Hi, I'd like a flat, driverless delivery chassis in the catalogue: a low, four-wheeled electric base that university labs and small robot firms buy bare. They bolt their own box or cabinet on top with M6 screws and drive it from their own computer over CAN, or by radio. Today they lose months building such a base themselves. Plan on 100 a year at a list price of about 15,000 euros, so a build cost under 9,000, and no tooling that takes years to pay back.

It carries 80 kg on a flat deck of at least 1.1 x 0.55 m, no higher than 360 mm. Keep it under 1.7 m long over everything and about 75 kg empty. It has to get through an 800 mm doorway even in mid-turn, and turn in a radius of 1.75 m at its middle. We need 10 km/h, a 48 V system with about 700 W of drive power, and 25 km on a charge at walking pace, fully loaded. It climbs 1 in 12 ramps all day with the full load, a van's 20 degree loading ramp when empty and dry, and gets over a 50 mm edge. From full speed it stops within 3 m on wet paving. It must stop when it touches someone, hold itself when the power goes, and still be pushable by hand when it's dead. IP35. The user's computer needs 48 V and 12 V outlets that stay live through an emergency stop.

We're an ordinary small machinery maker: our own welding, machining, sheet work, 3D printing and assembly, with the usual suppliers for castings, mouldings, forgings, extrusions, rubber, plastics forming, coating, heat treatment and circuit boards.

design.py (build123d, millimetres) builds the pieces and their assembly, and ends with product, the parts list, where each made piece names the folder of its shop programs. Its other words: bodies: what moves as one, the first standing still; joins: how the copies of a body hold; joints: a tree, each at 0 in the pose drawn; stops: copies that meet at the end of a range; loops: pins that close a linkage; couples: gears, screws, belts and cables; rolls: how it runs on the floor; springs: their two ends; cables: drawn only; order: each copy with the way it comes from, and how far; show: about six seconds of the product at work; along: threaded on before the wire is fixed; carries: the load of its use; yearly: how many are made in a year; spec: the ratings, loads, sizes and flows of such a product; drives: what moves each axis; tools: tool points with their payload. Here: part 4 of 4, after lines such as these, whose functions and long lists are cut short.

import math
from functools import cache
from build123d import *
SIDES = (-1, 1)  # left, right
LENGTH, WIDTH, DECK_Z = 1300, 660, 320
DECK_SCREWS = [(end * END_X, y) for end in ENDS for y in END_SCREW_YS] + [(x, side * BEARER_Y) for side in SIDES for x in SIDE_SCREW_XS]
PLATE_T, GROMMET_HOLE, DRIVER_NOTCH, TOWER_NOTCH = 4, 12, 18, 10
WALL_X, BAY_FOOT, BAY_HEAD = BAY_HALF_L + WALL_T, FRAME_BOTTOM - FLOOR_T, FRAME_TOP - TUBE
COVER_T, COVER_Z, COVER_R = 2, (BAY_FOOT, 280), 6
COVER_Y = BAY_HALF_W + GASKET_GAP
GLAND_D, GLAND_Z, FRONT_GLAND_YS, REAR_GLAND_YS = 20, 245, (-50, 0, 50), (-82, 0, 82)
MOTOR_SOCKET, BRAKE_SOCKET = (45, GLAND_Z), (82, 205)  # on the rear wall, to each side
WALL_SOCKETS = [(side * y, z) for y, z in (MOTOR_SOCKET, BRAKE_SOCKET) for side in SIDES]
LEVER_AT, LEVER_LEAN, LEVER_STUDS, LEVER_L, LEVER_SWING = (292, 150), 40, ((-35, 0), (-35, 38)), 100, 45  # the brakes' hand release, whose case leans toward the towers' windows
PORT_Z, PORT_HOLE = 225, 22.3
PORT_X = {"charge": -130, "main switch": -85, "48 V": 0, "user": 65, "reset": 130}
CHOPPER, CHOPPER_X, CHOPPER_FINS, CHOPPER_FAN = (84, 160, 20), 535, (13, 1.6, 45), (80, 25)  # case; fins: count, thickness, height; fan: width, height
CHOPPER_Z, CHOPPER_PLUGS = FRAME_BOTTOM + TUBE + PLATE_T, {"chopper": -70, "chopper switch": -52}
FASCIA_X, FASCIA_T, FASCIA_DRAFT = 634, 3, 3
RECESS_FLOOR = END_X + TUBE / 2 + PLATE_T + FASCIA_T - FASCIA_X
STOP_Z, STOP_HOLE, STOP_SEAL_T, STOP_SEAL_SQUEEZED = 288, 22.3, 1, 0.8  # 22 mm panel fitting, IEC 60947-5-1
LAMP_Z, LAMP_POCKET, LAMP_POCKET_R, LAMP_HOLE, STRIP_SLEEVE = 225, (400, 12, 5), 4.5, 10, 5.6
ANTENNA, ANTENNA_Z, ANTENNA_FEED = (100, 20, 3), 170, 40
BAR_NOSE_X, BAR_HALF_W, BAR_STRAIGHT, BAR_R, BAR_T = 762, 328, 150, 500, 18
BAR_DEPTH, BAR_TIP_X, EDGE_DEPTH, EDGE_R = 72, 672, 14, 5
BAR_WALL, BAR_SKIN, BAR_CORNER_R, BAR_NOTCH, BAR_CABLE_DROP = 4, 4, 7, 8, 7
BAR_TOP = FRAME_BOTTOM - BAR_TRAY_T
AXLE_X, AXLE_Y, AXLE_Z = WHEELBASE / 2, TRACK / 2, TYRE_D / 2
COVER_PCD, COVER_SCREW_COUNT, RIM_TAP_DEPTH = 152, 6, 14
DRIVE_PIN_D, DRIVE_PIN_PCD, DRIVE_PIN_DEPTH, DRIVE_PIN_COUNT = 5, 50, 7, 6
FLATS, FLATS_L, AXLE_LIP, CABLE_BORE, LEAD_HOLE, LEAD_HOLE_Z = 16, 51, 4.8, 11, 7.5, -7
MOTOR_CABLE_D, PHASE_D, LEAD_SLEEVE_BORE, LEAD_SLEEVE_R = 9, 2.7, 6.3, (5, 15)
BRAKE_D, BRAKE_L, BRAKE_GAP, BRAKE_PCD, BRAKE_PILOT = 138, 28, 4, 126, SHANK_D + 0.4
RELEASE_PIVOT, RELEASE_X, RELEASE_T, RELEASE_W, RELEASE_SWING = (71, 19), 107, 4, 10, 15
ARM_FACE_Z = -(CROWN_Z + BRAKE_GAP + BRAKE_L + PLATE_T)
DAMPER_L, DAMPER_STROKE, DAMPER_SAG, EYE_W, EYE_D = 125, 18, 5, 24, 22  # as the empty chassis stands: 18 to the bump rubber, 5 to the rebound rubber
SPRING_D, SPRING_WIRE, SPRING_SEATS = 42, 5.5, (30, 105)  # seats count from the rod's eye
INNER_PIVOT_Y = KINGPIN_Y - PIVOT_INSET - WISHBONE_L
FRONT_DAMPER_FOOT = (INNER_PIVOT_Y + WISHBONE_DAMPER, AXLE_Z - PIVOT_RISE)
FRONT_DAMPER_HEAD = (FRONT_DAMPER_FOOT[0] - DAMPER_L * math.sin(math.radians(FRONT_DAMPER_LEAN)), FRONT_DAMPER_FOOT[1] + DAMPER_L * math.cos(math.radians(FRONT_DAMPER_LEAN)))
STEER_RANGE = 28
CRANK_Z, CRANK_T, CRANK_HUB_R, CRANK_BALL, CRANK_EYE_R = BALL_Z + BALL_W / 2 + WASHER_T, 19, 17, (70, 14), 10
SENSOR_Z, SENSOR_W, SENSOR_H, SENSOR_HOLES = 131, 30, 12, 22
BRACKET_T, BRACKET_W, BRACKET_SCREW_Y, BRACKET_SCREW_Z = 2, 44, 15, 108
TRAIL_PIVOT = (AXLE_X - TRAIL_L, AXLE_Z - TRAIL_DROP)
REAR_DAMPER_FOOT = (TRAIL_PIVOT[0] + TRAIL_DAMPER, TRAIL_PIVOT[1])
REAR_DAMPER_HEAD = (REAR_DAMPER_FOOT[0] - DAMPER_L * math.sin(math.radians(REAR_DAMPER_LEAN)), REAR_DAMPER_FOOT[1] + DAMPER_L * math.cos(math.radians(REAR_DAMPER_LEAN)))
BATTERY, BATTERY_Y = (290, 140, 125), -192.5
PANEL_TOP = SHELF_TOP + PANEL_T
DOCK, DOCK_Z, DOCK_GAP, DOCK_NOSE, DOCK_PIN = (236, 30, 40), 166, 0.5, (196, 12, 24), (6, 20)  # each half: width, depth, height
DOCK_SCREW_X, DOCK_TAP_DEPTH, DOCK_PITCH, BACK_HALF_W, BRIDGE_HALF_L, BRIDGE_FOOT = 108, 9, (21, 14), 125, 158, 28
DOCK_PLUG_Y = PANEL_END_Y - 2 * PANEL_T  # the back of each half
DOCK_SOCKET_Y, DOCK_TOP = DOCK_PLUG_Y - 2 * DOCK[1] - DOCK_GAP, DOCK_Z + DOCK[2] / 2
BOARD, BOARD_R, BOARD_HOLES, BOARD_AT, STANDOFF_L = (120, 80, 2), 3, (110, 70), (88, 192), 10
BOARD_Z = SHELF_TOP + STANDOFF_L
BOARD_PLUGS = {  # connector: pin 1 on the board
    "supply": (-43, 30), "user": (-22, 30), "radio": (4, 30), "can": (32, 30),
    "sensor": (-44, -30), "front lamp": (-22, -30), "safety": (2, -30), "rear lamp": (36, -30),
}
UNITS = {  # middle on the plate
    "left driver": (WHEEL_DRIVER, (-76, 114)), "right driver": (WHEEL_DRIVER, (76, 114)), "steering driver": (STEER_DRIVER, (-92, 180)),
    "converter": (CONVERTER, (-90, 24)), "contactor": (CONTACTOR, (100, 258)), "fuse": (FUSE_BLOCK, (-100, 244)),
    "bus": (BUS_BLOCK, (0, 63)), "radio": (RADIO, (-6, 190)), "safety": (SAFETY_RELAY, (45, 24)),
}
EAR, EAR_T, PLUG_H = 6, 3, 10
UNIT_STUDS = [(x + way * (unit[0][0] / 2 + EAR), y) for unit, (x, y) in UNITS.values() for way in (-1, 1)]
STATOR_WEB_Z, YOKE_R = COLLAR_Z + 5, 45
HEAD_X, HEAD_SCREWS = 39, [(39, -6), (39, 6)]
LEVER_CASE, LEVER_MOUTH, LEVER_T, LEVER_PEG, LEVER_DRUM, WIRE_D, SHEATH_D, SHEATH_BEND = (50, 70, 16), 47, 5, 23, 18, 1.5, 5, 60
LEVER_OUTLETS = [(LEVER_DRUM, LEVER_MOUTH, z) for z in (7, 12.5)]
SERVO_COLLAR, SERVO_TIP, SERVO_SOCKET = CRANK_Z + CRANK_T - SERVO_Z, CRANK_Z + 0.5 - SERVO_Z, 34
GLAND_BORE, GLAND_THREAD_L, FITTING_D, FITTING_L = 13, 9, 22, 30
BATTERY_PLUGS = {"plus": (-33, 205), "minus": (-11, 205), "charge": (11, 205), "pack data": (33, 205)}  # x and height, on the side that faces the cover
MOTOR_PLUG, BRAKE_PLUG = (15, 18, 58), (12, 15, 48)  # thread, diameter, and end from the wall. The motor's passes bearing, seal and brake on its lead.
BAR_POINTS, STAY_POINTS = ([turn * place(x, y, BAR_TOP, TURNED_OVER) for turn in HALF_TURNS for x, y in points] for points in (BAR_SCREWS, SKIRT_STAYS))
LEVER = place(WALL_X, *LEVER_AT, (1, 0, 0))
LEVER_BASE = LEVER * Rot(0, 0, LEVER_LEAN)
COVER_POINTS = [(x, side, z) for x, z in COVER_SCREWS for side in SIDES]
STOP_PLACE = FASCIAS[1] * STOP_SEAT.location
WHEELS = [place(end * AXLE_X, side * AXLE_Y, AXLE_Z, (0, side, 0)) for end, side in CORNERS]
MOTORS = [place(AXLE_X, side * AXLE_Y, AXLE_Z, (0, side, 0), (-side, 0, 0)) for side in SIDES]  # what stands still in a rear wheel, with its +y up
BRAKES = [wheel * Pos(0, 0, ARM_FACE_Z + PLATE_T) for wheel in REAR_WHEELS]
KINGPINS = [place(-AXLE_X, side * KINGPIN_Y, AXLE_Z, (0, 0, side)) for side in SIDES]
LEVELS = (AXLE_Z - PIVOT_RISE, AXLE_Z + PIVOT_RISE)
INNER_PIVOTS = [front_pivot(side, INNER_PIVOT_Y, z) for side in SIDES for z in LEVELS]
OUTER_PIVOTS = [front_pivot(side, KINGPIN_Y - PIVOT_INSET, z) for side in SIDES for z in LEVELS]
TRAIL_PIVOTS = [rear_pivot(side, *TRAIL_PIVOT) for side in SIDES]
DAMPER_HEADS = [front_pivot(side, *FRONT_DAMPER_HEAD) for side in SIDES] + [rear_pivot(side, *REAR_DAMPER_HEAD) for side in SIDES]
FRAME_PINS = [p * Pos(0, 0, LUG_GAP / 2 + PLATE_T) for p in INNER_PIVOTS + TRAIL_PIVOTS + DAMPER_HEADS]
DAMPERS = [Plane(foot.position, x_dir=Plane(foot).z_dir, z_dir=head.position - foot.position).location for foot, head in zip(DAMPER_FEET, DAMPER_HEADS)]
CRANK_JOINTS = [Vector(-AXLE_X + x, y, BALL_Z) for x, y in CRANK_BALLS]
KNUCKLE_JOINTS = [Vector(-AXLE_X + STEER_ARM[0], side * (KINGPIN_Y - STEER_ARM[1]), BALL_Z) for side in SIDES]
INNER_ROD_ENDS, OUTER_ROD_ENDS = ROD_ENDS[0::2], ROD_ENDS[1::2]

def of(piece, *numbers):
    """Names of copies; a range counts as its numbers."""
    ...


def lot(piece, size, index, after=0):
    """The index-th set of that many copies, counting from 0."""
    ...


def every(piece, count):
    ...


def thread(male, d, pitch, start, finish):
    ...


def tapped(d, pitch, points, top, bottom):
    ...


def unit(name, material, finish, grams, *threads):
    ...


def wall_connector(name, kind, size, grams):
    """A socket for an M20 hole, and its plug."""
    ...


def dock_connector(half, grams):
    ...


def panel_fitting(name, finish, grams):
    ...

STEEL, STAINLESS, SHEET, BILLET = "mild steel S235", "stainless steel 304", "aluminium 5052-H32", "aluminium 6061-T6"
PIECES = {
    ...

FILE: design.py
    "Antenna": unit("self-adhesive dipole antenna 2.4 GHz with coaxial lead, IP67", "ABS", "black plastic", 8),
    "Cable gland": unit("split cable gland M20 x 1.5 with a slit multi-hole seal, for leads that have their plugs on", "PA6", "black plastic", 10, thread(True, GLAND_D, 1.5, [0, 0, 0], [0, 0, -GLAND_THREAD_L])),
    "Gland nut": unit("locknut M20 x 1.5", "PA6", "black plastic", 2, *tapped(GLAND_D, 1.5, [(0, 0)], 0, 5)),
    **wall_connector("Motor", "3 contacts 30 A and 8 signal contacts", MOTOR_PLUG, (35, 30)), **wall_connector("Brake", "2 contacts 4 A", BRAKE_PLUG, (25, 15)),
    "Dock plug": dock_connector("plug with guide pins", 170), "Dock socket": dock_connector("finger-safe socket whose insert floats 1.5 each way on springs", 190),
    "Grommet": unit("slit cable grommet for a 12 mm hole", "rubber EPDM", "black rubber", 1), "Lead sleeve": unit("insulating sleeve, cable bush 7.5 x 10", "silicone", "white rubber", 0.2),
    "Stop seal": unit("sealing washer for a 22 mm fitting", "rubber NBR", "black rubber", 0.3),
    "Axle grommet": unit("sealing cable grommet for an 11 mm hole", "rubber EPDM", "black rubber", 1), "Cable clip": unit("self-adhesive cable clip for 4 mm", "PA6", "black plastic", 2),
    "Window grommet": unit("slit open grommet for a 40 mm hole", "rubber EPDM", "black rubber", 2),
    "Cover spacer": unit("spacer 5.3 x 10 x 2", STAINLESS, "stainless steel", 0.9),
    "Fitting nut": unit("panel nut M22 x 1.5", "brass C360", "nickel", 5, *tapped(FITTING_D, 1.5, [(0, 0)], 0, 4)),
    "Main switch": panel_fitting("rotary cam switch 22 mm, two positions, two poles, 48 V 16 A, IP65", "black plastic", 45),
    "Charge socket": panel_fitting("capped charging socket 2-pole 10 A, IP67", "black plastic", 25),
    "Power socket": panel_fitting("capped socket 2-pole 48 V 10 A, IP67", "black plastic", 25),
    "User socket": panel_fitting("capped socket 4-pole, 12 V and CAN, IP67", "black plastic", 25),
    "Reset button": panel_fitting("push button 22 mm, normally open, 12 V, IP65", "black plastic", 20),
    "Stop button": panel_fitting("emergency stop button 22 mm, latching, two normally closed contacts, 12 V 3 A, IP65", "#b3202c plastic", 40),
    "Safety edge": unit("pressure-sensitive safety edge 18 x 14, self-adhesive, 8k2 end resistor", "rubber EPDM", "black rubber", 130),
    "LED strip": unit("LED strip 12 V 4 W in a silicone sleeve, self-adhesive, IP67", "silicone", "white rubber", 25),
}

NAMES, ARM_COPIES = ("left", "right"), ("Left trailing arm-1", "Right trailing arm-1")
WHEEL_NAMES = [f"{end} {side} wheel" for end in ("front", "rear") for side in NAMES]
DAMPER_NAMES = [f"{end} {side} damper" for end in ("front", "rear") for side in NAMES]


def wheel_copies(k):
    turning = [f"{piece}-{k + 1}" for piece in ("Rim", "Tyre", "Outer cover", "Inner cover", "Small bearing outer ring", "Large bearing outer ring", "Shaft seal")]
    motor = [f"{piece}-{k - 1}" for piece in ("Motor rotor", "Encoder ring", "Brake hub")] + lot("Drive pin", DRIVE_PIN_COUNT, k - 2) if k > 1 else []
    return turning + lot("Wheel screw", 2 * COVER_SCREW_COUNT, k) + motor


def inner_rings(k):
    return of("Small bearing inner ring", k + 1) + of("Large bearing inner ring", k + 1)


def ball_screw(n):
    return of("Ball washer", n) + of("Ball screw", n)


def fork_pin(n):
    return of("Fork pin", n) + of("Fork sleeve", n) + of("Pivot nut", len(FRAME_PINS) + n)


BODIES = {"frame": ["Bay floor-1"], "crank": ["Steering crank-1", "Steering shaft-1", "Crank key-1", "Magnet screw-1", *every("Rod end ball", 2), *ball_screw(1), *ball_screw(3)],
          "release lever": ["Release lever-1"]}
for k, name in enumerate(NAMES):
    n = k + 1
    BODIES |= {
        f"{name} lower arm": of("Wishbone", 2 * n - 1) + lot("Pivot bush", 2, 2 * k) + fork_pin(2 * n - 1) + fork_pin(4 + n) + lot("Short spacer", 2, k),
        f"{name} upper arm": of("Wishbone", 2 * n) + lot("Pivot bush", 2, 2 * k + 1) + fork_pin(2 * n),
        f"{name} upright": of("Upright", n) + of("Lock stop screw", n) + of("Lock stop nut", n) + lot("Pivot bush", 4, k, 12) + lot("Kingpin bush", 2, k),
        f"{name} knuckle": [f"{piece}-{n}" for piece in ("Knuckle", "Stub axle", "Axle screw", "Left hand rod end ball")] + lot("Kingpin", 2, k) + lot("Kingpin screw", 2, k) + inner_rings(k) + ball_screw(2 * n),
        f"{name} tie rod": [f"{piece}-{n}" for piece in ("Tie rod", "Rod end", "Jam nut", "Left hand rod end", "Left hand jam nut")],
        f"{name} trailing arm": [ARM_COPIES[k]] + [f"{piece}-{n}" for piece in ("Axle cap", "Brake plate", "Brake body", "Cable adjuster", "Adjuster nut", "Motor axle", "Motor stator", "Stator key",
                                                                                 "Axle grommet", "Encoder head", "Rear damper pin")]
        + lot("Pivot bush", 2, k, 8) + lot("Cap screw", 4, k) + lot("Reaction screw", 2, k) + lot("Plate dowel", 2, k) + lot("Brake screw", 3, k) + lot("Encoder screw", 2, k) + lot("Lead sleeve", 2, k) + inner_rings(2 + k),
        f"{name} brake arm": of("Brake arm", n),
    }
for k in range(4):
    BODIES |= {WHEEL_NAMES[k]: wheel_copies(k), DAMPER_NAMES[k]: of("Damper body", k + 1) + of("Damper spring", k + 1), f"{DAMPER_NAMES[k]} rod": of("Damper rod", k + 1)}


def swing(pivot, foot, head):
    """How far an arm turns down and up, to the two stops of its damper."""
    arm, stay = math.dist(pivot, foot), math.dist(pivot, head)
    included = lambda length: math.degrees(math.acos((arm ** 2 + stay ** 2 - length ** 2) / (2 * arm * stay)))
    return [round(included(DAMPER_L) - included(DAMPER_L - stroke), 2) for stroke in (-DAMPER_SAG, DAMPER_STROKE)]


def hinge(name, on, moves, at, axis, span=None):
    return {"name": name, "type": "hinge", "on": on, "moves": moves, "at": list(at), "axis": list(axis), **({"range": span} if span else {})}


FRONT_SWING = swing((INNER_PIVOT_Y, LEVELS[0]), FRONT_DAMPER_FOOT, FRONT_DAMPER_HEAD)
REAR_SWING = swing(TRAIL_PIVOT, REAR_DAMPER_FOOT, REAR_DAMPER_HEAD)
JOINTS = [hinge("steering", "frame", "crank", (-AXLE_X, 0, CRANK_Z), (0, 0, 1), [-STEER_RANGE, STEER_RANGE])]
JOINTS += [hinge("release lever", "frame", "release lever", LEVER.position, (-1, 0, 0), [0, LEVER_SWING]) | {"holds_by": ["Lever base-1", "Release lever-1"]}]
SPRUNG = {"holds_by": "load"}  # the empty chassis floats on its springs as drawn; payload and bumps press the wheels up, and they drop into hollows
LOOPS, SPRINGS, COUPLES = [], [], []
STOPS = [{"joint": "release lever", "at": end, "between": ["Release lever-1", "Lever base-1"]} for end in (0, LEVER_SWING)]
for k, (side, name) in enumerate(zip(SIDES, NAMES)):
    JOINTS += [
        hinge(f"front {name} suspension", "frame", f"{name} lower arm", INNER_PIVOTS[2 * k].position, (side, 0, 0), FRONT_SWING) | SPRUNG,
        hinge(f"{name} upper pivot", "frame", f"{name} upper arm", INNER_PIVOTS[2 * k + 1].position, (side, 0, 0)),
        hinge(f"{name} upright pivot", f"{name} lower arm", f"{name} upright", OUTER_PIVOTS[2 * k].position, (side, 0, 0)),
        hinge(f"{name} kingpin", f"{name} upright", f"{name} knuckle", KINGPINS[k].position, (0, 0, 1)),
        hinge(WHEEL_NAMES[k], f"{name} knuckle", WHEEL_NAMES[k], WHEELS[k].position, (0, -1, 0)),
        {"name": f"{name} tie rod", "type": "ball", "on": "crank", "moves": f"{name} tie rod", "at": list(CRANK_JOINTS[k]), "axis": [0, 0, 1]},
        hinge(f"rear {name} suspension", "frame", f"{name} trailing arm", TRAIL_PIVOTS[k].position, (0, -1, 0), REAR_SWING) | SPRUNG,
        hinge(WHEEL_NAMES[2 + k], f"{name} trailing arm", WHEEL_NAMES[2 + k], WHEELS[2 + k].position, (0, -1, 0)),
        hinge(f"{name} brake release", f"{name} trailing arm", f"{name} brake arm", (BRAKES[k] * Pos(RELEASE_PIVOT[0], 0, RELEASE_PIVOT[1])).position, Plane(BRAKES[k]).y_dir, [0, RELEASE_SWING]),
    ]
    COUPLES.append({"follows": f"{name} brake release", "drive": "release lever", "ratio": RELEASE_SWING / LEVER_SWING, "cable": True})
    LOOPS += [{"between": [f"{name} upright", f"{name} upper arm"], "at": list(OUTER_PIVOTS[2 * k + 1].position), "axis": [1, 0, 0]},
              {"between": [f"{name} tie rod", f"{name} knuckle"], "type": "ball", "at": list(KNUCKLE_JOINTS[k]), "axis": [0, 0, 1]}]
for k, damper in enumerate(DAMPER_NAMES):
    pin, line, arm = list(Plane(DAMPER_HEADS[k]).z_dir), Plane(DAMPERS[k]), f"{NAMES[k % 2]} {'lower' if k < 2 else 'trailing'} arm"
    JOINTS += [hinge(f"{damper} eye", "frame", damper, DAMPER_HEADS[k].position, pin),
               {"name": f"{damper} stroke", "type": "slide", "on": damper, "moves": f"{damper} rod", "at": list(line.origin), "axis": list(line.z_dir), "range": [-DAMPER_SAG, DAMPER_STROKE]}]
    LOOPS.append({"between": [f"{damper} rod", arm], "at": list(line.origin), "axis": pin})
    SPRINGS.append({"copy": f"Damper spring-{k + 1}", "from": [f"{damper} rod", list(line.origin + line.z_dir * SPRING_SEATS[0])], "to": [damper, list(line.origin + line.z_dir * SPRING_SEATS[1])]})
    STOPS += [{"joint": f"{damper[:-7]} suspension", "at": end, "between": [f"Damper rod-{k + 1}", f"Damper body-{k + 1}"]} for end in (FRONT_SWING if k < 2 else REAR_SWING)]


def joined(kind, base, copies):
    return [[copy, base, kind] for copy in copies]


# The frame is MIG welded in a jig, which pins each pair of lugs in line on a spacer 0.2 over the sleeve's length, and holds the cover nuts and drawer lugs by a template.
# The rivet nuts' holes are drilled from one template after welding. The towers are fillet welded all round their toes. The seam strips and butt straps are spot welded.
# The pivots' screws are tightened to 18 N m, which draws the lugs onto the sleeves, and stand 10 out of their locknuts. Screws in tapped holes are set with medium threadlocker, and the wheel covers with flange sealant.
# The bay's floor, roof and walls are stitch welded to every tube and sheet that they meet, and their seams are closed with sealer; only the main seams are listed, and no sealer is drawn
# Each tyre is stretched on and bonded to its blasted, primed seat: 0.5 N/mm2 of shear there is 2,000 N m, against the brake's 45.
WALL_COPIES, FASCIA_COPIES = ("Bay wall-1", "Rear wall-1"), ("Front fascia-1", "Rear fascia-1")
JOINS = joined("weld", "Deck panel-1", every("Seam strip", 2)) + joined("weld", "Bay floor-1", every("Sill beam", 2)) + joined("weld", "Steering shelf-1", every("Bulkhead", 2))
JOINS += joined("weld", "Bay roof-1", WALL_COPIES) + joined("press", "Bay floor-1", lot("Cover nut", 4, 2)) + joined("press", "Bay roof-1", lot("Cover nut", 4, 3))
JOINS += [join for carrier in ("Sill beam-2", "Bay beam-2", "Rear wall-1") for join in joined("weld", carrier, every("Tower", 4))] + joined("press", "Rear wall-1", every("Wall stud", 2))
JOINS += joined("weld", "Dock bridge-1", every("Runner", 2))
for k in range(2):
    n = k + 1
    JOINS += (joined("weld", f"Sill beam-{n}", every("Bay rail", 4) + lot("Post", 2, k) + lot("End rail", 2, k) + lot("Drawer lug", 2, k) + [WALL_COPIES[k]])
              + joined("weld", f"Bay beam-{n}", of("Bay rail", 5, 6) + every("Deck bearer", 2) + lot("End rail", 2, k, 4) + [WALL_COPIES[k]])
              + joined("weld", f"Runner-{n}", every("Bay rail", 4))
              + joined("weld", f"Deck bearer-{n}", of("Post", n, n + 2))
              + joined("weld", f"End beam-{n}", lot("End rail", 2, k) + lot("Post", 2, k, 4))
              + joined("weld", f"End beam-{n + 2}", lot("End rail", 2, k, 4) + lot("Post", 2, k, 4))
              + joined("weld", f"Fascia rail-{n}", lot("Post", 2, k, 4))
              + joined("press", f"Fascia rail-{n}", of("Grommet", n)) + joined("glue", f"Bar tray-{n}", of("Cable clip", n))
              + joined("weld", f"Bulkhead-{n}", of("End rail", 1, 2, 5, 6))
              + joined("crimp", f"End beam-{n + 2}", lot("Rivet nut", 4, k)) + joined("crimp", f"Deck bearer-{n}", lot("Rivet nut", 4, 2 + k))
              + joined("crimp", f"End beam-{n}", lot("Flush nut", 2, 2 * k) + lot("Flush nut", 2, k, 8))
              + joined("press", WALL_COPIES[k], lot("Cover nut", 4, k)) + joined("glue", "Bay wall-1", of("Cover gasket", n))
              + joined("press", f"Lamp lens-{n}", lot("Lens insert", 4, k)) + joined("glue", FASCIA_COPIES[k], of("LED strip", n) + of("Antenna", n))
              + joined("press", f"Bar tray-{n}", lot("Bar stud", 4, k)) + joined("glue", f"Touch bar-{n}", of("Safety edge", n))
              + joined("weld", f"Side shell-{n}", lot("Butt strap", 2, k)) + joined("weld", f"Chopper strap-{n}", of("End rail", 3, 4)) + joined("press", f"Tower-{n + 2}", of("Window grommet", n))
              + joined("press", ARM_COPIES[k], lot("Pivot bush", 2, k, 8) + lot("Plate dowel", 2, k)) + joined("press", f"Upright-{n}", lot("Pivot bush", 4, k, 12) + lot("Kingpin bush", 2, k))
              + joined("press", f"Motor axle-{n}", of("Motor stator", n) + of("Stator key", n) + lot("Lead sleeve", 2, k) + of("Axle grommet", n))
              + joined("glue", f"Rim-{n + 2}", of("Motor rotor", n)) + joined("press", f"Inner cover-{n + 2}", lot("Drive pin", DRIVE_PIN_COUNT, k)) + joined("glue", f"Inner cover-{n + 2}", of("Encoder ring", n)))
for k, rail_nut in enumerate((4, 3, 7, 8)):
    n = k + 1
    JOINS += (joined("crimp", f"End rail-{n}", of("Flush nut", rail_nut)) + joined("press", f"Wishbone-{n}", lot("Pivot bush", 2, k)) + joined("glue", f"Rim-{n}", of("Tyre", n))
              + joined("press", f"Outer cover-{n}", of("Small bearing outer ring", n)) + joined("press", f"Inner cover-{n}", of("Large bearing outer ring", n) + of("Shaft seal", n)))
JOINS += (joined("press", "Electronics plate-1", every("Unit stud", len(UNIT_STUDS)) + every("Standoff", 4)) + joined("glue", "Battery tray-1", every("Battery pad", 2))
          + joined("press", "Battery tray-1", every("Strap stud", 4))
          + joined("press", "Steering shaft-1", ["Crank key-1"]) + joined("press", "Bulkhead-2", ["Grommet-3"]))


# ---------------------------------------------------------------- order of assembly

ABOVE, BELOW, BEHIND, AHEAD, RIGHT, LEFT = (0, 0, 1), (0, 0, -1), (1, 0, 0), (-1, 0, 0), (0, 1, 0), (0, -1, 0)


def put(copies, way=None, travel=40):
    copies = [copies] if isinstance(copies, str) else copies
    return {"put": copies, **({"from": list(way), "travel": travel} if way else {})}


def group(name, *steps):
    return {"group": name, "steps": list(steps)}


def back(way):
    return tuple(-v for v in way)


def bearing(size, n):
    return [f"{size} bearing inner ring-{n}", f"{size} bearing outer ring-{n}"]


def onto_rear_wall(copy, y):
    """Down between the top rails, across, and forward onto its place."""
    return {"put": [copy], "path": [[45, 0, 0], *[[0, -y, 0]] * bool(y), [0, 0, 150]]}


def frame_steps():
    with_nuts = lambda sheet, k: [put(sheet), put(lot("Cover nut", 4, k)[0::2], RIGHT, 10), put(lot("Cover nut", 4, k)[1::2], LEFT, 10)]
    steps = [*with_nuts("Bay floor-1", 2), put(every("Sill beam", 2), ABOVE), put(every("Bay rail", 4), ABOVE), put(every("Runner", 2), ABOVE), put("Dock bridge-1", ABOVE),
             put(every("Drawer lug", 4), ABOVE), put(every("Post", 4), ABOVE),
             group("roof", *with_nuts("Bay roof-1", 3)), put("@roof", ABOVE), put(every("Deck bearer", 2), ABOVE), put(every("Bay beam", 2), ABOVE), put(of("Bay rail", 5, 6), ABOVE)]
    for k, outward in enumerate((AHEAD, BEHIND)):
        n = k + 1
        steps += [group(f"wall {n}", *with_nuts(WALL_COPIES[k], k), *[put(every("Wall stud", 2), AHEAD, 15)] * k), put(f"@wall {n}", outward, 90)]
        steps += [put(every("Tower", 4), BEHIND)] if k else []
        steps += [put(lot("End rail", 2, k), outward), put(f"End beam-{n}", outward), put(lot("Post", 2, k, 4), ABOVE)]
        steps += [put(every("Chopper strap", 2), ABOVE)] if k else [put("Bulkhead-2", ABOVE, 60), put("Steering shelf-1", AHEAD), put("Bulkhead-1", ABOVE, 220)]
        steps += [put(lot("End rail", 2, k, 4), ABOVE), put(f"End beam-{n + 2}", ABOVE), put(f"Fascia rail-{n}", outward)]
    return steps + [
        put(every("Rivet nut", len(DECK_SCREWS)), ABOVE, 20), put(every("Flush nut", len(BAR_POINTS + STAY_POINTS)), BELOW, 20),
        put(of("Cable gland", 1, 2, 3), AHEAD, 15), put(of("Gland nut", 1, 2, 3), BEHIND, 45),
        *[onto_rear_wall(copy, y) for copy, y in zip(of("Cable gland", 4, 5, 6) + every("Motor socket", 2) + every("Brake socket", 2), (*REAR_GLAND_YS, *[y for y, _ in WALL_SOCKETS]))],
        put(of("Gland nut", range(4, 11)), AHEAD, 45), put(of("Grommet", 1, 3), BEHIND, 10), put("Grommet-2", AHEAD, 10), put("Window grommet-1", LEFT, 10), put("Window grommet-2", RIGHT, 10),
        put(["Lever base-1", "Release lever-1"], BEHIND, 15), put(every("Wall nut", 2), BEHIND, 15), put("Dock socket-1", RIGHT, 400), put(of("Dock screw", 3, 4), LEFT, 20)]


def liner_steps(k, outward):
    screws = lot("Liner screw", 4, k)
    return [put(f"Splash liner-{2 * k + 1}", LEFT, 110), put(f"Splash liner-{2 * k + 2}", RIGHT, 110), put(screws[0::2], BELOW, 15), put(screws[1::2], back(outward), 15)]


def fascia_steps(k, outward):
    n = k + 1
    button = [put("Stop seal-1", Plane(STOP_PLACE).z_dir, 10), put("Stop button-1", Plane(STOP_PLACE).z_dir), put("Fitting nut-6", -Plane(STOP_PLACE).z_dir)] if k else []
    return [group(f"fascia {n}", put(FASCIA_COPIES[k]), put(f"LED strip-{n}", outward, 60), put(f"Antenna-{n}", back(outward), 12), *button), put(f"@fascia {n}", outward, 60),
            group(f"lens {n}", put(f"Lamp lens-{n}"), put(lot("Lens insert", 4, k), back(outward), 12)), put(f"@lens {n}", outward, 60),
            put(lot("Fascia screw", 4, k), back(outward), 70),
            group(f"bar {n}", put(f"Bar tray-{n}"), put(lot("Bar stud", 4, k), ABOVE, 20), put(f"Touch bar-{n}", BELOW), put(lot("Bar nut", 4, k), BELOW, 20), put(f"Safety edge-{n}", outward), put(f"Cable clip-{n}", BELOW, 15)),
            put(f"@bar {n}", BELOW), put(lot("Bar screw", 4, k) + lot("Skirt stay", 2, k), BELOW, 20)]


def wheel_steps(k, outward):
    """Builds a wheel on the bench: each bearing is pressed into its cover by its outer ring, and the covers slide onto the axle by hand."""
    n, m, inward, screws = k + 1, k - 1, back(outward), lot("Wheel screw", 2 * COVER_SCREW_COUNT, k)
    if k < 2:
        axle, cover, rim, inboard = [put(f"Stub axle-{n}")], [], [], []
    else:
        keyed = Plane(MOTORS[k - 2]).y_dir
        axle = [put(f"Motor axle-{m}"), put([f"Stator key-{m}", f"Lead sleeve-{2 * m - 1}"], keyed, 12), put(f"Lead sleeve-{2 * m}", -keyed, 12), put(f"Motor stator-{m}", outward, 60),
                put(f"Encoder head-{m}", inward), put(lot("Encoder screw", 2, k - 2), outward, 25)]
        cover = [put(f"Encoder ring-{m}", outward, 15), put(lot("Drive pin", DRIVE_PIN_COUNT, k - 2), inward, 15)]
        rim, inboard = [put(f"Motor rotor-{m}", outward, 60)], [put([f"Brake {part}-{m}" for part in ("body", "hub", "arm")], inward, 90), put(f"Axle grommet-{m}", inward, 15)]
    return [group(f"inner cover {n}", put(f"Inner cover-{n}"), put(f"Shaft seal-{n}", outward, 25), put(bearing("Large", n), outward, 20), *cover),
            group(f"outer cover {n}", put(f"Outer cover-{n}"), put(bearing("Small", n), inward, 20)),
            group(f"rim {n}", put(f"Rim-{n}"), *rim, put(f"Tyre-{n}", outward, 80)),
            group(f"wheel {n}", *axle, put(f"@inner cover {n}", inward, 110), put(f"@rim {n}", outward, 80), put(screws[:COVER_SCREW_COUNT], inward, 25),
                  put(f"@outer cover {n}", outward, 25), put(screws[COVER_SCREW_COUNT:], outward, 25), *inboard)]


def bushes(first, sleeve_copy, head):
    return [put(f"Pivot bush-{first}", head, 20), put(f"Pivot bush-{first + 1}", back(head), 20), put(sleeve_copy, head, 80)]


def spaced(sleeve_copy, spacers, head):
    """A damper's eye, midway on its sleeve."""
    return [put(sleeve_copy, head, 60), put(spacers[0], head, 30), put(spacers[1], back(head), 30)]


def pinned(piece, n, head):
    return [put(f"{piece}-{n}", head, 100), put(f"Pivot nut-{n + len(FRAME_PINS) * (piece == 'Fork pin')}", back(head), 20)]


def damper_copies(n):
    return [f"Damper {part}-{n}" for part in ("body", "rod", "spring")]


def front_corner_steps(k, outward):
    n, steps = k + 1, []
    for arm in (2 * n - 1, 2 * n):
        steps += [group(f"wishbone {arm}", put(f"Wishbone-{arm}"), *bushes(2 * arm - 1, f"Frame sleeve-{arm}", AHEAD)), put(f"@wishbone {arm}", outward, 70), *pinned("Frame pin", arm, AHEAD)]
    inner, outer = (-Plane(ends[k]).x_dir for ends in (INNER_ROD_ENDS, OUTER_ROD_ENDS))
    return steps + [
        group(f"damper {n}", put(damper_copies(n)), *spaced(f"Frame sleeve-{6 + n}", lot("Long spacer", 2, k), AHEAD), *spaced(f"Fork sleeve-{4 + n}", lot("Short spacer", 2, k), AHEAD)),
        put(f"@damper {n}", outward, 130), *pinned("Frame pin", 6 + n, AHEAD), *pinned("Fork pin", 4 + n, AHEAD),
        group(f"upright {n}", put(f"Upright-{n}"), *bushes(13 + 4 * k, f"Fork sleeve-{2 * n - 1}", AHEAD), *bushes(15 + 4 * k, f"Fork sleeve-{2 * n}", AHEAD),
              put(f"Kingpin bush-{2 * n - 1}", ABOVE, 20), put(f"Kingpin bush-{2 * n}", BELOW, 20), put(f"Lock stop screw-{n}", back(outward), 30), put(f"Lock stop nut-{n}", back(outward), 12),
              put(f"Knuckle-{n}", outward, 50), put(f"Kingpin-{2 * n - 1}", BELOW, 45), put(f"Kingpin-{2 * n}", ABOVE, 45), put(lot("Kingpin screw", 2, k), AHEAD, 15)),
        put(f"@upright {n}", outward, 50), *pinned("Fork pin", 2 * n - 1, AHEAD), *pinned("Fork pin", 2 * n, AHEAD),
        group(f"tie rod {n}", put(f"Tie rod-{n}"), put(f"Jam nut-{n}", inner, 30), put([f"Rod end-{n}", f"Rod end ball-{n}"], inner, 20),
              put(f"Left hand jam nut-{n}", outer, 30), put([f"Left hand rod end-{n}", f"Left hand rod end ball-{n}"], outer, 20)),
        {"put": [f"@tie rod {n}"], "path": [[77, 0, 0], [0, outward[1] * WIDTH / 2, 0]]}, put(lot("Ball washer", 2, k), BEHIND, 30), put(f"Ball screw-{2 * n - 1}", BELOW, 30), put(f"Ball screw-{2 * n}", ABOVE, 30),
        *wheel_steps(k, outward), put(f"@wheel {n}", outward, 130), put(f"Axle screw-{n}", AHEAD, 25)]


def rear_corner_steps(k, outward):
    n = k + 1
    return [group(f"trailing arm {n}", put(ARM_COPIES[k]), *bushes(9 + 2 * k, f"Frame sleeve-{4 + n}", outward), put(damper_copies(2 + n), ABOVE), put(f"Rear damper pin-{n}", back(outward), 70),
                  *spaced(f"Frame sleeve-{8 + n}", lot("Long spacer", 2, 2 + k), outward), put(lot("Plate dowel", 2, k), outward, 15), put(f"Brake plate-{n}", outward, 10), put(lot("Reaction screw", 2, k), outward, 20),
                  put(f"Cable adjuster-{n}", back(outward), 15), put(f"Adjuster nut-{n}", outward, 10)),
            put(f"@trailing arm {n}", BEHIND, 90), *pinned("Frame pin", 4 + n, outward), *pinned("Frame pin", 8 + n, outward),
            *wheel_steps(2 + k, outward), put(f"@wheel {2 + n}", outward, 170), put(f"Axle cap-{n}", ABOVE, 20), put(lot("Cap screw", 4, k), ABOVE, 45),
            *[put(screw, back(outward), 20) for screw in lot("Brake screw", 3, k)], onto_rear_wall(f"Brake plug-{n}", SIDES[k] * BRAKE_SOCKET[0]), onto_rear_wall(f"Motor plug-{n}", SIDES[k] * MOTOR_SOCKET[0])]


BOUGHT_UNITS = ["Wheel driver-1", "Wheel driver-2", "Steering driver-1", "Converter-1", "Contactor-1", "Fuse block-1", "Distribution block-1", "Radio receiver-1", "Safety relay-1"]
FITTINGS = ["Main switch-1", "Charge socket-1", "Power socket-1", "User socket-1", "Reset button-1"]
# The frame is drilled and coated before its rivet nuts are set, which has no step
# The frame's harness is made on the dock's socket and goes in with it, while the bay is empty. The drawer is wired on the bench, and the cover's leads are plugged into it before it is pushed home.
ORDER = [
    *frame_steps(), *liner_steps(0, AHEAD), *liner_steps(1, BEHIND),
    group("servo", put(["Steering servo-1", "Steering shaft-1"]), put("Crank key-1", BEHIND, 10)), put("@servo", ABOVE, 170), put(every("Servo screw", 4), BELOW, 20),
    {"put": ["Steering crank-1"], "path": [[0, 0, -20], [70, 0, 0]]}, put("Magnet screw-1", BELOW, 15),
    group("sensor", put("Sensor bracket-1"), put("Steering sensor-1", ABOVE, 10), put(every("Sensor screw", 2), BELOW, 12)), put("@sensor", AHEAD, 70), put(every("Bracket screw", 2), AHEAD, 15),
    *front_corner_steps(0, LEFT), *front_corner_steps(1, RIGHT), *rear_corner_steps(0, LEFT), *rear_corner_steps(1, RIGHT), *fascia_steps(0, AHEAD), *fascia_steps(1, BEHIND),
    put("Brake chopper-1", ABOVE, 200), put(every("Chopper screw", 4), ABOVE, 20),
    group("electronics", put("Electronics plate-1"), put(every("Unit stud", len(UNIT_STUDS)) + every("Standoff", 4), BELOW, 15), put("Dock plug-1", LEFT, 20), put(of("Dock screw", 1, 2), RIGHT, 20),
          put(BOUGHT_UNITS, ABOVE, 20), put(every("Unit nut", len(UNIT_STUDS)), ABOVE, 15), put("Control board-1", ABOVE, 15), put(every("Board screw", 4), ABOVE, 15)),
    put("@electronics", RIGHT, 400), put(every("Plate screw", 2), RIGHT, 30),
    group("battery", put("Battery tray-1"), put(every("Strap stud", 4), BELOW, 15), put(every("Battery pad", 2), ABOVE, 30), put("Battery-1", ABOVE, 30), put(every("Battery strap", 2), ABOVE, 140),
          put(every("Strap nut", 4), ABOVE, 15)),
    put("@battery", LEFT, 330), put(every("Drawer stop", 2), LEFT, 30), put(every("Drawer stop screw", 2) + every("Tray screw", 2), LEFT, 30),
    put("Cover gasket-1", LEFT, 10), put(every("Cover spacer", len(COVER_POINTS))[0::2], LEFT, 10), put("Battery cover-1", LEFT, 10), put(every("Cover screw", len(COVER_POINTS))[0::2], LEFT, 15),
    group("connectors", put("Connector cover-1"), put(FITTINGS, RIGHT), put(every("Fitting nut", 5), LEFT)),
    put("Cover gasket-2", RIGHT, 10), put(every("Cover spacer", len(COVER_POINTS))[1::2], RIGHT, 10), put("@connectors", RIGHT), put(every("Cover screw", len(COVER_POINTS))[1::2], RIGHT, 15),
    group("deck", put("Deck panel-1"), put(every("Seam strip", 2), BELOW, 20)), put("@deck", ABOVE),
    *[step for k in range(2) for step in (group(f"side {k + 1}", put(f"Side shell-{k + 1}"), put(lot("Butt strap", 2, k), BELOW, 40)), put(f"@side {k + 1}", ABOVE, 50))],
    *[put([f"Corner shell-{n}", f"Mirrored corner shell-{n}"], outward, 220) for n, outward in ((1, LEFT), (2, RIGHT))],
    put(every("Deck screw", len(DECK_SCREWS)), ABOVE, 20), put(every("Skirt screw", len(STAY_POINTS)), BELOW, 15),
]

# ---------------------------------------------------------------- wiring
# 48 V battery rail, 85 A at peak: battery (60 A, and 100 A for 10 s), dock, fuse block; the minus lead goes to the 100 A distribution block. Leads of 16 mm2.
# 48 V drive rail, 35 A rated and 70 A at peak, behind the 80 A fuse and the 100 A contactor: the block feeds both wheel drivers (15 A, 30 A peak, 2.5 mm2) and the steering driver (5 A, 10 A peak).
# 48 V payload branch, 10 A, ahead of the contactor: its own fuse, one pole of the main switch, power socket (1.5 mm2). The payload's computer runs on through every stop.
# 48 V logic branch, 5 A, ahead of the contactor: logic fuse, the main switch's other pole, converter. With the switch off, the safety relay and the contactor stay open.
# 12 V rail, 10 A, from the converter: control board, and from it the safety relay with the contactor's coil, both LED strips and the user socket (1 A); lamps and socket have resettable fuses of their own.
# 5 V and 3.3 V, 0.2 A, made on the control board: its logic and inclinometer, the steering sensor and the radio receiver, whose two antennas sit behind the plastic fascias on coaxial leads.
# The pack's charging port stops at 53.3 V, 4.10 V a cell, which leaves room for 200 m of descent. The brake chopper on the drive rail (30 A peak, 2.5 mm2) clamps at 54.4 V, 4.18 V a cell,
# so braking never overcharges a cell; it also takes what comes back when the contactor is open. The pack reports its cells and the charge that it can take on CAN, and the board stops the chassis if that is none.
# Each hub motor, its encoder and its winding's thermistor: one hybrid cable from its wheel driver to its socket in the rear wall, and on from the plug through the hollow axle, into which it is threaded
# before the stator is connected. The three phases are 2.5 mm2 PTFE wire all the way. Above 120 C in a winding, the driver has the board stop the chassis on its brakes until it has cooled.
# Each brake, 48 V 0.5 A: from its driver's brake output, through a contact of the safety relay, to a socket and plug of its own. The lever on the rear wall, reached from the right side, lifts both by Bowden cables.
# Steering servo and its encoder: a hybrid cable from the steering driver. One CAN bus runs from the control board through the three drivers to the pack, which terminates it; the user socket has a second.
# The safety relay watches both contacts of the stop button, both edges, the switches of release lever and chopper, and the contactor's mirror contact. Without any software it opens the contactor's coil,
# both drivers' STO inputs and both brake leads, so that the brakes close. After the stop button or a switch, only the reset button re-arms it. The control board reads its state, and may drop it.
# After an edge alone, the board can ask by CAN or radio to back off at 0.2 m/s: the relay mutes that edge for 3 s, and inhibits both drivers toward it; once the edge is free, it stays armed.
# Every lead between drawer and frame passes the dock, which mates as the drawer's two screws draw it home; the frame's leads keep to the walls and the roof, outside the drawer's way.
# The cover's leads all end on the drawer, each with 200 of slack. With the battery unplugged the drawer comes out, and all its plugs are reached from above.
# Every plug is keyed, and no two on the board are alike. Glands and grommets are split, so that leads come out with their plugs on.
#
# Slopes, which the control board enforces by its inclinometer. Only the rear wheels brake: at 166 kg on wet paving (friction 0.4) they hold 10 degrees nose down, and 14 nose up.

BEND = 3.6  # cable bend radius, in diameters
PLAIN, RED, GREY = "black rubber", "red rubber", "grey rubber"
DOCKED = {  # the dock's ways, two to a column from the front: how high each lead rises on the drawer and on the frame, and its corners on the way to the wall
    "steering": (245, 218, (-121, -44, 280)), "sensor": (238, 226),
    "front bar": (218, 237, (-120, -26, 281)), "front antenna": (244, 229),
    "plus": (217, 263), "pack data": (209, 259, (-1, -177, 263)),
    "front lamp": (201, 258, (-118, 26, 271)), "minus": (217, 272),
    "charge": (None, 258, (-15, -151, 279)), "rear antenna": (206, 261, (142, 68, 261)),
    "rear bar": (207, 224, (104, -69, 284)), "chopper switch": (198, 212),
    "stop": (206, 225, (80, -35, 288)), "right brake": (202, 261, (136, 19, 265)),
    "right motor": (226, 226, (136, -75, 219)), "left motor": (227, 237),
    "left brake": (219, 200), "chopper": (216, 221),
    "rear lamp": (222, 200, (135, -43, 207)), "lever": (203, 204, (160, -42, 224)),
}
HEIGHT = {  # at which each lead between two units crosses the drawer
    "main": 245, "rail": 232, "left supply": 237, "right supply": 195, "steering supply": 211, "converter minus": 176, "12 V": 201, "coil": 219,
    "state": 218, "radio": 168, "can 1": 206, "can 2": 218, "can 3": 184, "left STO": 192, "right STO": 196,
}
COVER_LOOPS = {  # where each lead turns behind its fitting, how high it rises over its plug, and the corners of its loop
    "charge": (262, 233, (88, 222, 251)), "logic in": (165, 222, (-115, 168, 235)),
    "logic out": (277, 239, (40, 70, 204)), "outlet in": (260, 173, (-41, 157, 238), (-25, 164, 213)),
    "outlet minus": (278, 172, (-142, 243, 212), (-145, 223, 206)), "user": (140, 153, (121, 144, 178)),
    "reset": (277, 234, (-67, 185, 202)),
}
SHEATH_WAYS = [(45, 34, (231, 121, 231), (391, -70, 164)), (37, 38, (263, 0, 244), (414, 105, 162))]  # to the first corner from the case and from the brake plate, and the corners between
LEVER_WAY = [(234, 139, 239), (225, 200, 232)]  # the switch's lead, through both right towers


def cable(d, corners, finish=PLAIN, bodies=(), bend=BEND):
    """A cable along straight runs with round bends. bodies names what carries the last corners; the rest lie on the frame."""
    corners = [Vector(*c) for c in corners]
    carriers = ["frame"] * (len(corners) - len(bodies)) + list(bodies)
    ways = [(b - a).normalized() for a, b in zip(corners, corners[1:])]
    through = [(carriers[0], corners[0], ways[0])]
    for carrier, corner, before, after in zip(carriers[1:], corners[1:], ways, ways[1:]):
        reach = bend * d * math.tan(math.radians(before.get_angle(after)) / 2)
        through += [(carrier, corner - before * reach, before)] + [(carrier, corner + after * reach, after)] * (reach > 0.1)
    through.append((carriers[-1], corners[-1], ways[-1]))
    return {"d": d, "finish": finish, "through": [[body, [round(v, 2) for v in point], [round(v, 4) for v in way]] for body, point, way in through]}


def plug(name, terminal, height):
    """The two corners by which a cable rises from a plug, or from a way of the dock, to that height."""
    if name == "board":
        x, y, z = BOARD_AT[0] + BOARD_PLUGS[terminal][0], BOARD_AT[1] + BOARD_PLUGS[terminal][1], BOARD_Z + BOARD[2]
    elif name in ("dock plug", "dock socket"):
        column, row = divmod(list(DOCKED).index(terminal), 2)
        middle = DOCK_PLUG_Y - DOCK[1] / 2 if name == "dock plug" else DOCK_SOCKET_Y + DOCK[1] / 2
        x, y, z = (column - (len(DOCKED) - 2) / 4) * DOCK_PITCH[0], middle + (row - 0.5) * DOCK_PITCH[1], DOCK_TOP
    else:
        (size, plugs), middle = UNITS[name]
        x, y, z = middle[0] + plugs[terminal][0], middle[1] + plugs[terminal][1], PANEL_TOP + size[2] + PLUG_H
    return [(x, y, z), (x, y, height)]


def hop(d, name, start, finish, colour=PLAIN):
    return cable(d, plug(*start, HEIGHT[name]) + plug(*finish, HEIGHT[name])[::-1], colour)


def from_dock(d, name, onward, colour=PLAIN):
    """The frame's length of a lead."""
    _, height, *via = DOCKED[name]
    return cable(d, plug("dock socket", name, height) + via + onward, colour)


def docked(d, name, start, onward, colour=PLAIN):
    """A lead in two lengths: from a plug on the drawer to the dock, and from there onward."""
    height = DOCKED[name][0]
    return [cable(d, plug(*start, height) + plug("dock plug", name, height)[::-1], colour), from_dock(d, name, onward, colour)]


def port(name, turn_y, across=0, rise=0):
    return [(PORT_X[name] + across, y, PORT_Z + rise) for y in (COVER_Y + COVER_T - FITTING_L, turn_y)]


def cover_lead(d, name, fitting_name, finish, colour, across=0, rise=0):
    turn_y, height, *loop = COVER_LOOPS[name]
    return cable(d, port(fitting_name, turn_y, across, rise) + loop + plug(*finish, height)[::-1], colour)


def to_battery(terminal):
    """Over the battery, and down to a plug behind its cover."""
    (x, z), face = BATTERY_PLUGS[terminal], BATTERY_Y - BATTERY[1] / 2 - PLUG_H
    return [(x, face - 30, DOCKED[terminal][1]), (x, face - 30, z), (x, face, z)]


def gland(end, y, across=0, rise=0, outside=255, inside=160, z=GLAND_Z):
    return [(end * x, y + across, z + rise) for x in (inside, outside)]


def fascia_leads(end, y, antenna_y):
    """To the LED strip, the safety edge and the antenna at one end."""
    name, floor, edge, feed = ("front", "rear")[end > 0], FASCIA_X + RECESS_FLOOR, BAR_TOP - BAR_CABLE_DROP, math.copysign(ANTENNA_FEED, antenna_y)
    return [*docked(4, f"{name} lamp", ("board", f"{name} lamp"), gland(end, y, 2.6, -2, 500) + [(end * 600, 0, LAMP_Z), (end * floor, 0, LAMP_Z)]),
            *docked(4, f"{name} bar", ("safety", f"{name} bar"), gland(end, y, -2.6, -2, 430) + [(end * 460, 0, 170), (end * 460, 0, edge), (end * (BAR_NOSE_X - EDGE_DEPTH), 0, edge)]),
            *docked(3, f"{name} antenna", ("radio", name), gland(end, antenna_y, -1, 4, 560) + [(end * x, feed, ANTENNA_Z) for x in (610, floor - FASCIA_T - ANTENNA[2])])]


def wheel_leads(k):
    """The hybrid cable to the socket and from the plug into the axle, its five tails inside the motor, and the brake's lead."""
    side, name, motor = SIDES[k], NAMES[k], MOTORS[k]
    arm, split, brake_y = f"{name} trailing arm", LEAD_HOLE_Z - 12, side * (AXLE_Y + ARM_FACE_Z + PLATE_T + 8)
    inside = lambda *points: [tuple((motor * Pos(*point)).position) for point in points]
    to_socket = lambda at, start: gland(1, side * at[0], outside=WALL_X - GLAND_THREAD_L, inside=start, z=at[1])
    from_plug = lambda at, size, turn: gland(1, side * at[0], outside=turn, inside=WALL_X + size[2], z=at[1])
    apart, level, brake_x = PHASE_D / 2 + 0.05, LEAD_HOLE_Z + 0.5, AXLE_X + BRAKE_D / 2 + 5
    phases = [[(x, y, split), (x, y, level), (x, math.copysign(YOKE_R, y), level)] for x, y in ((-apart, -apart), (apart, -apart), (-apart, apart))]
    encoder = [(apart, apart, split), *[(x, y, level) for x, y in ((apart, apart), (apart, 23), (HEAD_X, 23), (HEAD_X, 10))]]
    thermistor = [(0, -PHASE_D - 1, split), (0, -PHASE_D - 1, level - 2.4), (0, -YOKE_R, level - 2.4)]
    tails = [*[(PHASE_D, tail, "orange rubber") for tail in phases], (PHASE_D, encoder, GREY), (1.2, thermistor, "white rubber")]
    return [*docked(MOTOR_CABLE_D, f"{name} motor", (f"{name} driver", "motor"), to_socket(MOTOR_SOCKET, 150)),
            cable(MOTOR_CABLE_D, from_plug(MOTOR_SOCKET, MOTOR_PLUG, 285) + [(AXLE_X, side * 72, AXLE_Z), *inside((0, 0, split))], bodies=[arm] * 2),
            *[cable(d, inside(*tail), colour, [arm] * len(tail), 3.1) for d, tail, colour in tails],
            hop(5, f"{name} STO", (f"{name} driver", "safety"), ("safety", f"{name} driver"), GREY),
            *docked(4, f"{name} brake", ("safety", f"{name} brake"), to_socket(BRAKE_SOCKET, 160)),
            cable(4, from_plug(BRAKE_SOCKET, BRAKE_PLUG, 300) + [(AXLE_X + 40, side * 110, 205), (brake_x + 15, brake_y, 200), (brake_x + 15, brake_y, AXLE_Z), (brake_x, brake_y, AXLE_Z)], bodies=[arm] * 4)]


def release_cable(k):
    """A Bowden cable: its PTFE-lined sheath in wide bends from the lever's case through both right towers to the adjuster, and its wire from the drum to the brake's arm."""
    arm, (x, y, z), (rise, entry, *via) = f"{NAMES[k]} trailing arm", LEVER_OUTLETS[k], SHEATH_WAYS[k]
    on_case = lambda along: tuple((LEVER_BASE * Pos(x, along, z)).position)
    on_brake = lambda depth: tuple((BRAKES[k] * Pos(RELEASE_X, 0, depth)).position)
    route = [on_case(y), on_case(y + rise), *via, on_brake(-PLATE_T - entry), on_brake(-PLATE_T - 10)]
    wire = cable(WIRE_D, [on_case(0), *route[1:-1], on_brake(RELEASE_PIVOT[1] - RELEASE_T / 2)], "stainless steel", [arm, f"{NAMES[k]} brake arm"], SHEATH_BEND / WIRE_D)
    wire["through"][0][0] = "release lever"
    return [cable(SHEATH_D, route, bodies=[arm] * 2, bend=SHEATH_BEND / SHEATH_D), wire]


def chopper_lead(d, name, start, rise, turn_x):
    y, z, face = CHOPPER_PLUGS[name], CHOPPER_Z + CHOPPER[2] / 2, CHOPPER_X - CHOPPER[0] / 2 - PLUG_H
    return docked(d, name, start, gland(1, REAR_GLAND_YS[0], 0, rise, turn_x, 155) + [(turn_x + 30, y, z), (face, y, z)])


STOP_TAIL = [tuple((STOP_PLACE * Pos(0, 0, STOP_SEAL_SQUEEZED - depth)).position) for depth in (FITTING_L + 30, FITTING_L)]
LEVER_TAIL = [tuple((LEVER_BASE * Pos(-11, LEVER_MOUTH + along, 9)).position) for along in (25, 0)]
CABLES = [
    *docked(8, "plus", ("fuse", "main in"), to_battery("plus"), RED), *docked(8, "minus", ("bus", "battery"), to_battery("minus")),
    *docked(4, "pack data", ("steering driver", "can out"), to_battery("pack data"), GREY),
    cover_lead(5, "charge", "charge", ("dock plug", "charge"), PLAIN), from_dock(5, "charge", to_battery("charge")),
    hop(8, "main", ("fuse", "main out"), ("contactor", "in"), RED), hop(8, "rail", ("contactor", "out"), ("bus", "contactor"), RED),
    *[hop(d, f"{name} supply", ("bus", name), (f"{name} driver", "supply")) for name, d in (("left", 7), ("right", 7), ("steering", 5))],
    *chopper_lead(7, "chopper", ("bus", "chopper"), -2.5, 400), *chopper_lead(3, "chopper switch", ("safety", "chopper switch"), 3.5, 425),
    cover_lead(3, "logic in", "main switch", ("fuse", "logic out"), RED, -4, -4), cover_lead(3, "logic out", "main switch", ("converter", "plus"), RED, -4, 4),
    cover_lead(3, "outlet in", "main switch", ("fuse", "outlet out"), RED, 4, -4), cable(3, port("main switch", 278, 4, 4) + port("48 V", 278, -4, 4)[::-1], RED),
    cover_lead(3, "outlet minus", "48 V", ("bus", "outlet"), PLAIN, 4), cover_lead(5, "user", "user", ("board", "user"), GREY), cover_lead(3, "reset", "reset", ("safety", "reset"), GREY),
    hop(3, "converter minus", ("bus", "converter"), ("converter", "minus")), hop(4, "12 V", ("converter", "out"), ("board", "supply")),
    hop(4, "coil", ("safety", "contactor"), ("contactor", "coil")), hop(5, "state", ("board", "safety"), ("safety", "board"), GREY), hop(4, "radio", ("board", "radio"), ("radio", "out"), GREY),
    hop(4, "can 1", ("board", "can"), ("right driver", "can in"), GREY), hop(4, "can 2", ("right driver", "can out"), ("left driver", "can out"), GREY),
    hop(4, "can 3", ("left driver", "can in"), ("steering driver", "can in"), GREY),
    *docked(8, "steering", ("steering driver", "motor"), gland(-1, FRONT_GLAND_YS[1], outside=AXLE_X - SERVO_SOCKET, inside=152)),
    *docked(6, "sensor", ("board", "sensor"), gland(-1, FRONT_GLAND_YS[0], 0, -2, 250) + [(-250, 0, BRACKET_SCREW_Z), (-AXLE_X, 0, BRACKET_SCREW_Z), (-AXLE_X, 0, SENSOR_Z)], GREY),
    *docked(5, "stop", ("safety", "stop"), gland(1, REAR_GLAND_YS[1], 0, 3, 520) + STOP_TAIL),
    *docked(4, "lever", ("safety", "lever"), gland(1, REAR_GLAND_YS[2], 0, -2, 240) + LEVER_WAY + LEVER_TAIL, GREY),
    *fascia_leads(-1, FRONT_GLAND_YS[2], FRONT_GLAND_YS[0]), *fascia_leads(1, *REAR_GLAND_YS[1:]), *wheel_leads(0), *wheel_leads(1), *release_cable(0), *release_cable(1),
]

PAYLOAD_KG = 80


def suspension(angle):
    return {f"{end} {side} suspension": angle for end in ("front", "rear") for side in NAMES}


product = {
    "name": "Flat autonomous delivery chassis",
    "yearly": 100,
    "pieces": PIECES,
    "bodies": BODIES,
    "joins": JOINS,
    "joints": JOINTS,
    "loops": LOOPS,
    "couples": COUPLES,
    "stops": STOPS,
    "springs": SPRINGS,
    "rolls": {"along": [-1, 0, 0], "wheels": [[name, f"Tyre-{k + 1}"] for k, name in enumerate(WHEEL_NAMES)]},
    "drives": [
        *[{"joint": WHEEL_NAMES[2 + k], "by": [f"Motor stator-{k + 1}", f"Motor rotor-{k + 1}"], "rated": 14, "peak": 38, "speed": 1224, "brake": True} for k in range(2)],
        {"joint": "steering", "by": ["Steering servo-1", "Steering shaft-1"], "rated": 25, "peak": 45, "speed": 60, "brake": False},
    ],
    "tools": [{"on": "Deck panel-1", "at": [0, 0, DECK_Z], "payload_kg": PAYLOAD_KG}],
    "carries": [{"on": ["Deck panel-1", *every("Side shell", 2), *every("Corner shell", 2), *every("Mirrored corner shell", 2)], "newtons": 10 * PAYLOAD_KG}],
    "cables": CABLES,
    "order": ORDER,
    "show": [
        {"move": {"roll": 600}, "seconds": 1.5},
        {"move": {"steering": STEER_RANGE}, "seconds": 0.8},
        {"move": {"steering": -STEER_RANGE}, "seconds": 1.2},
        {"move": {"steering": 0}, "seconds": 0.6},
        {"move": suspension(8), "seconds": 0.5},
        {"move": suspension(0), "seconds": 0.5},
        {"light": True, "move": {"roll": 0}, "seconds": 1.5},
    ],
    "spec": {"size": [2 * BAR_NOSE_X, WIDTH, None], "grams": 75000, "volts": 48, "watts": 700, "ip": 35},
}
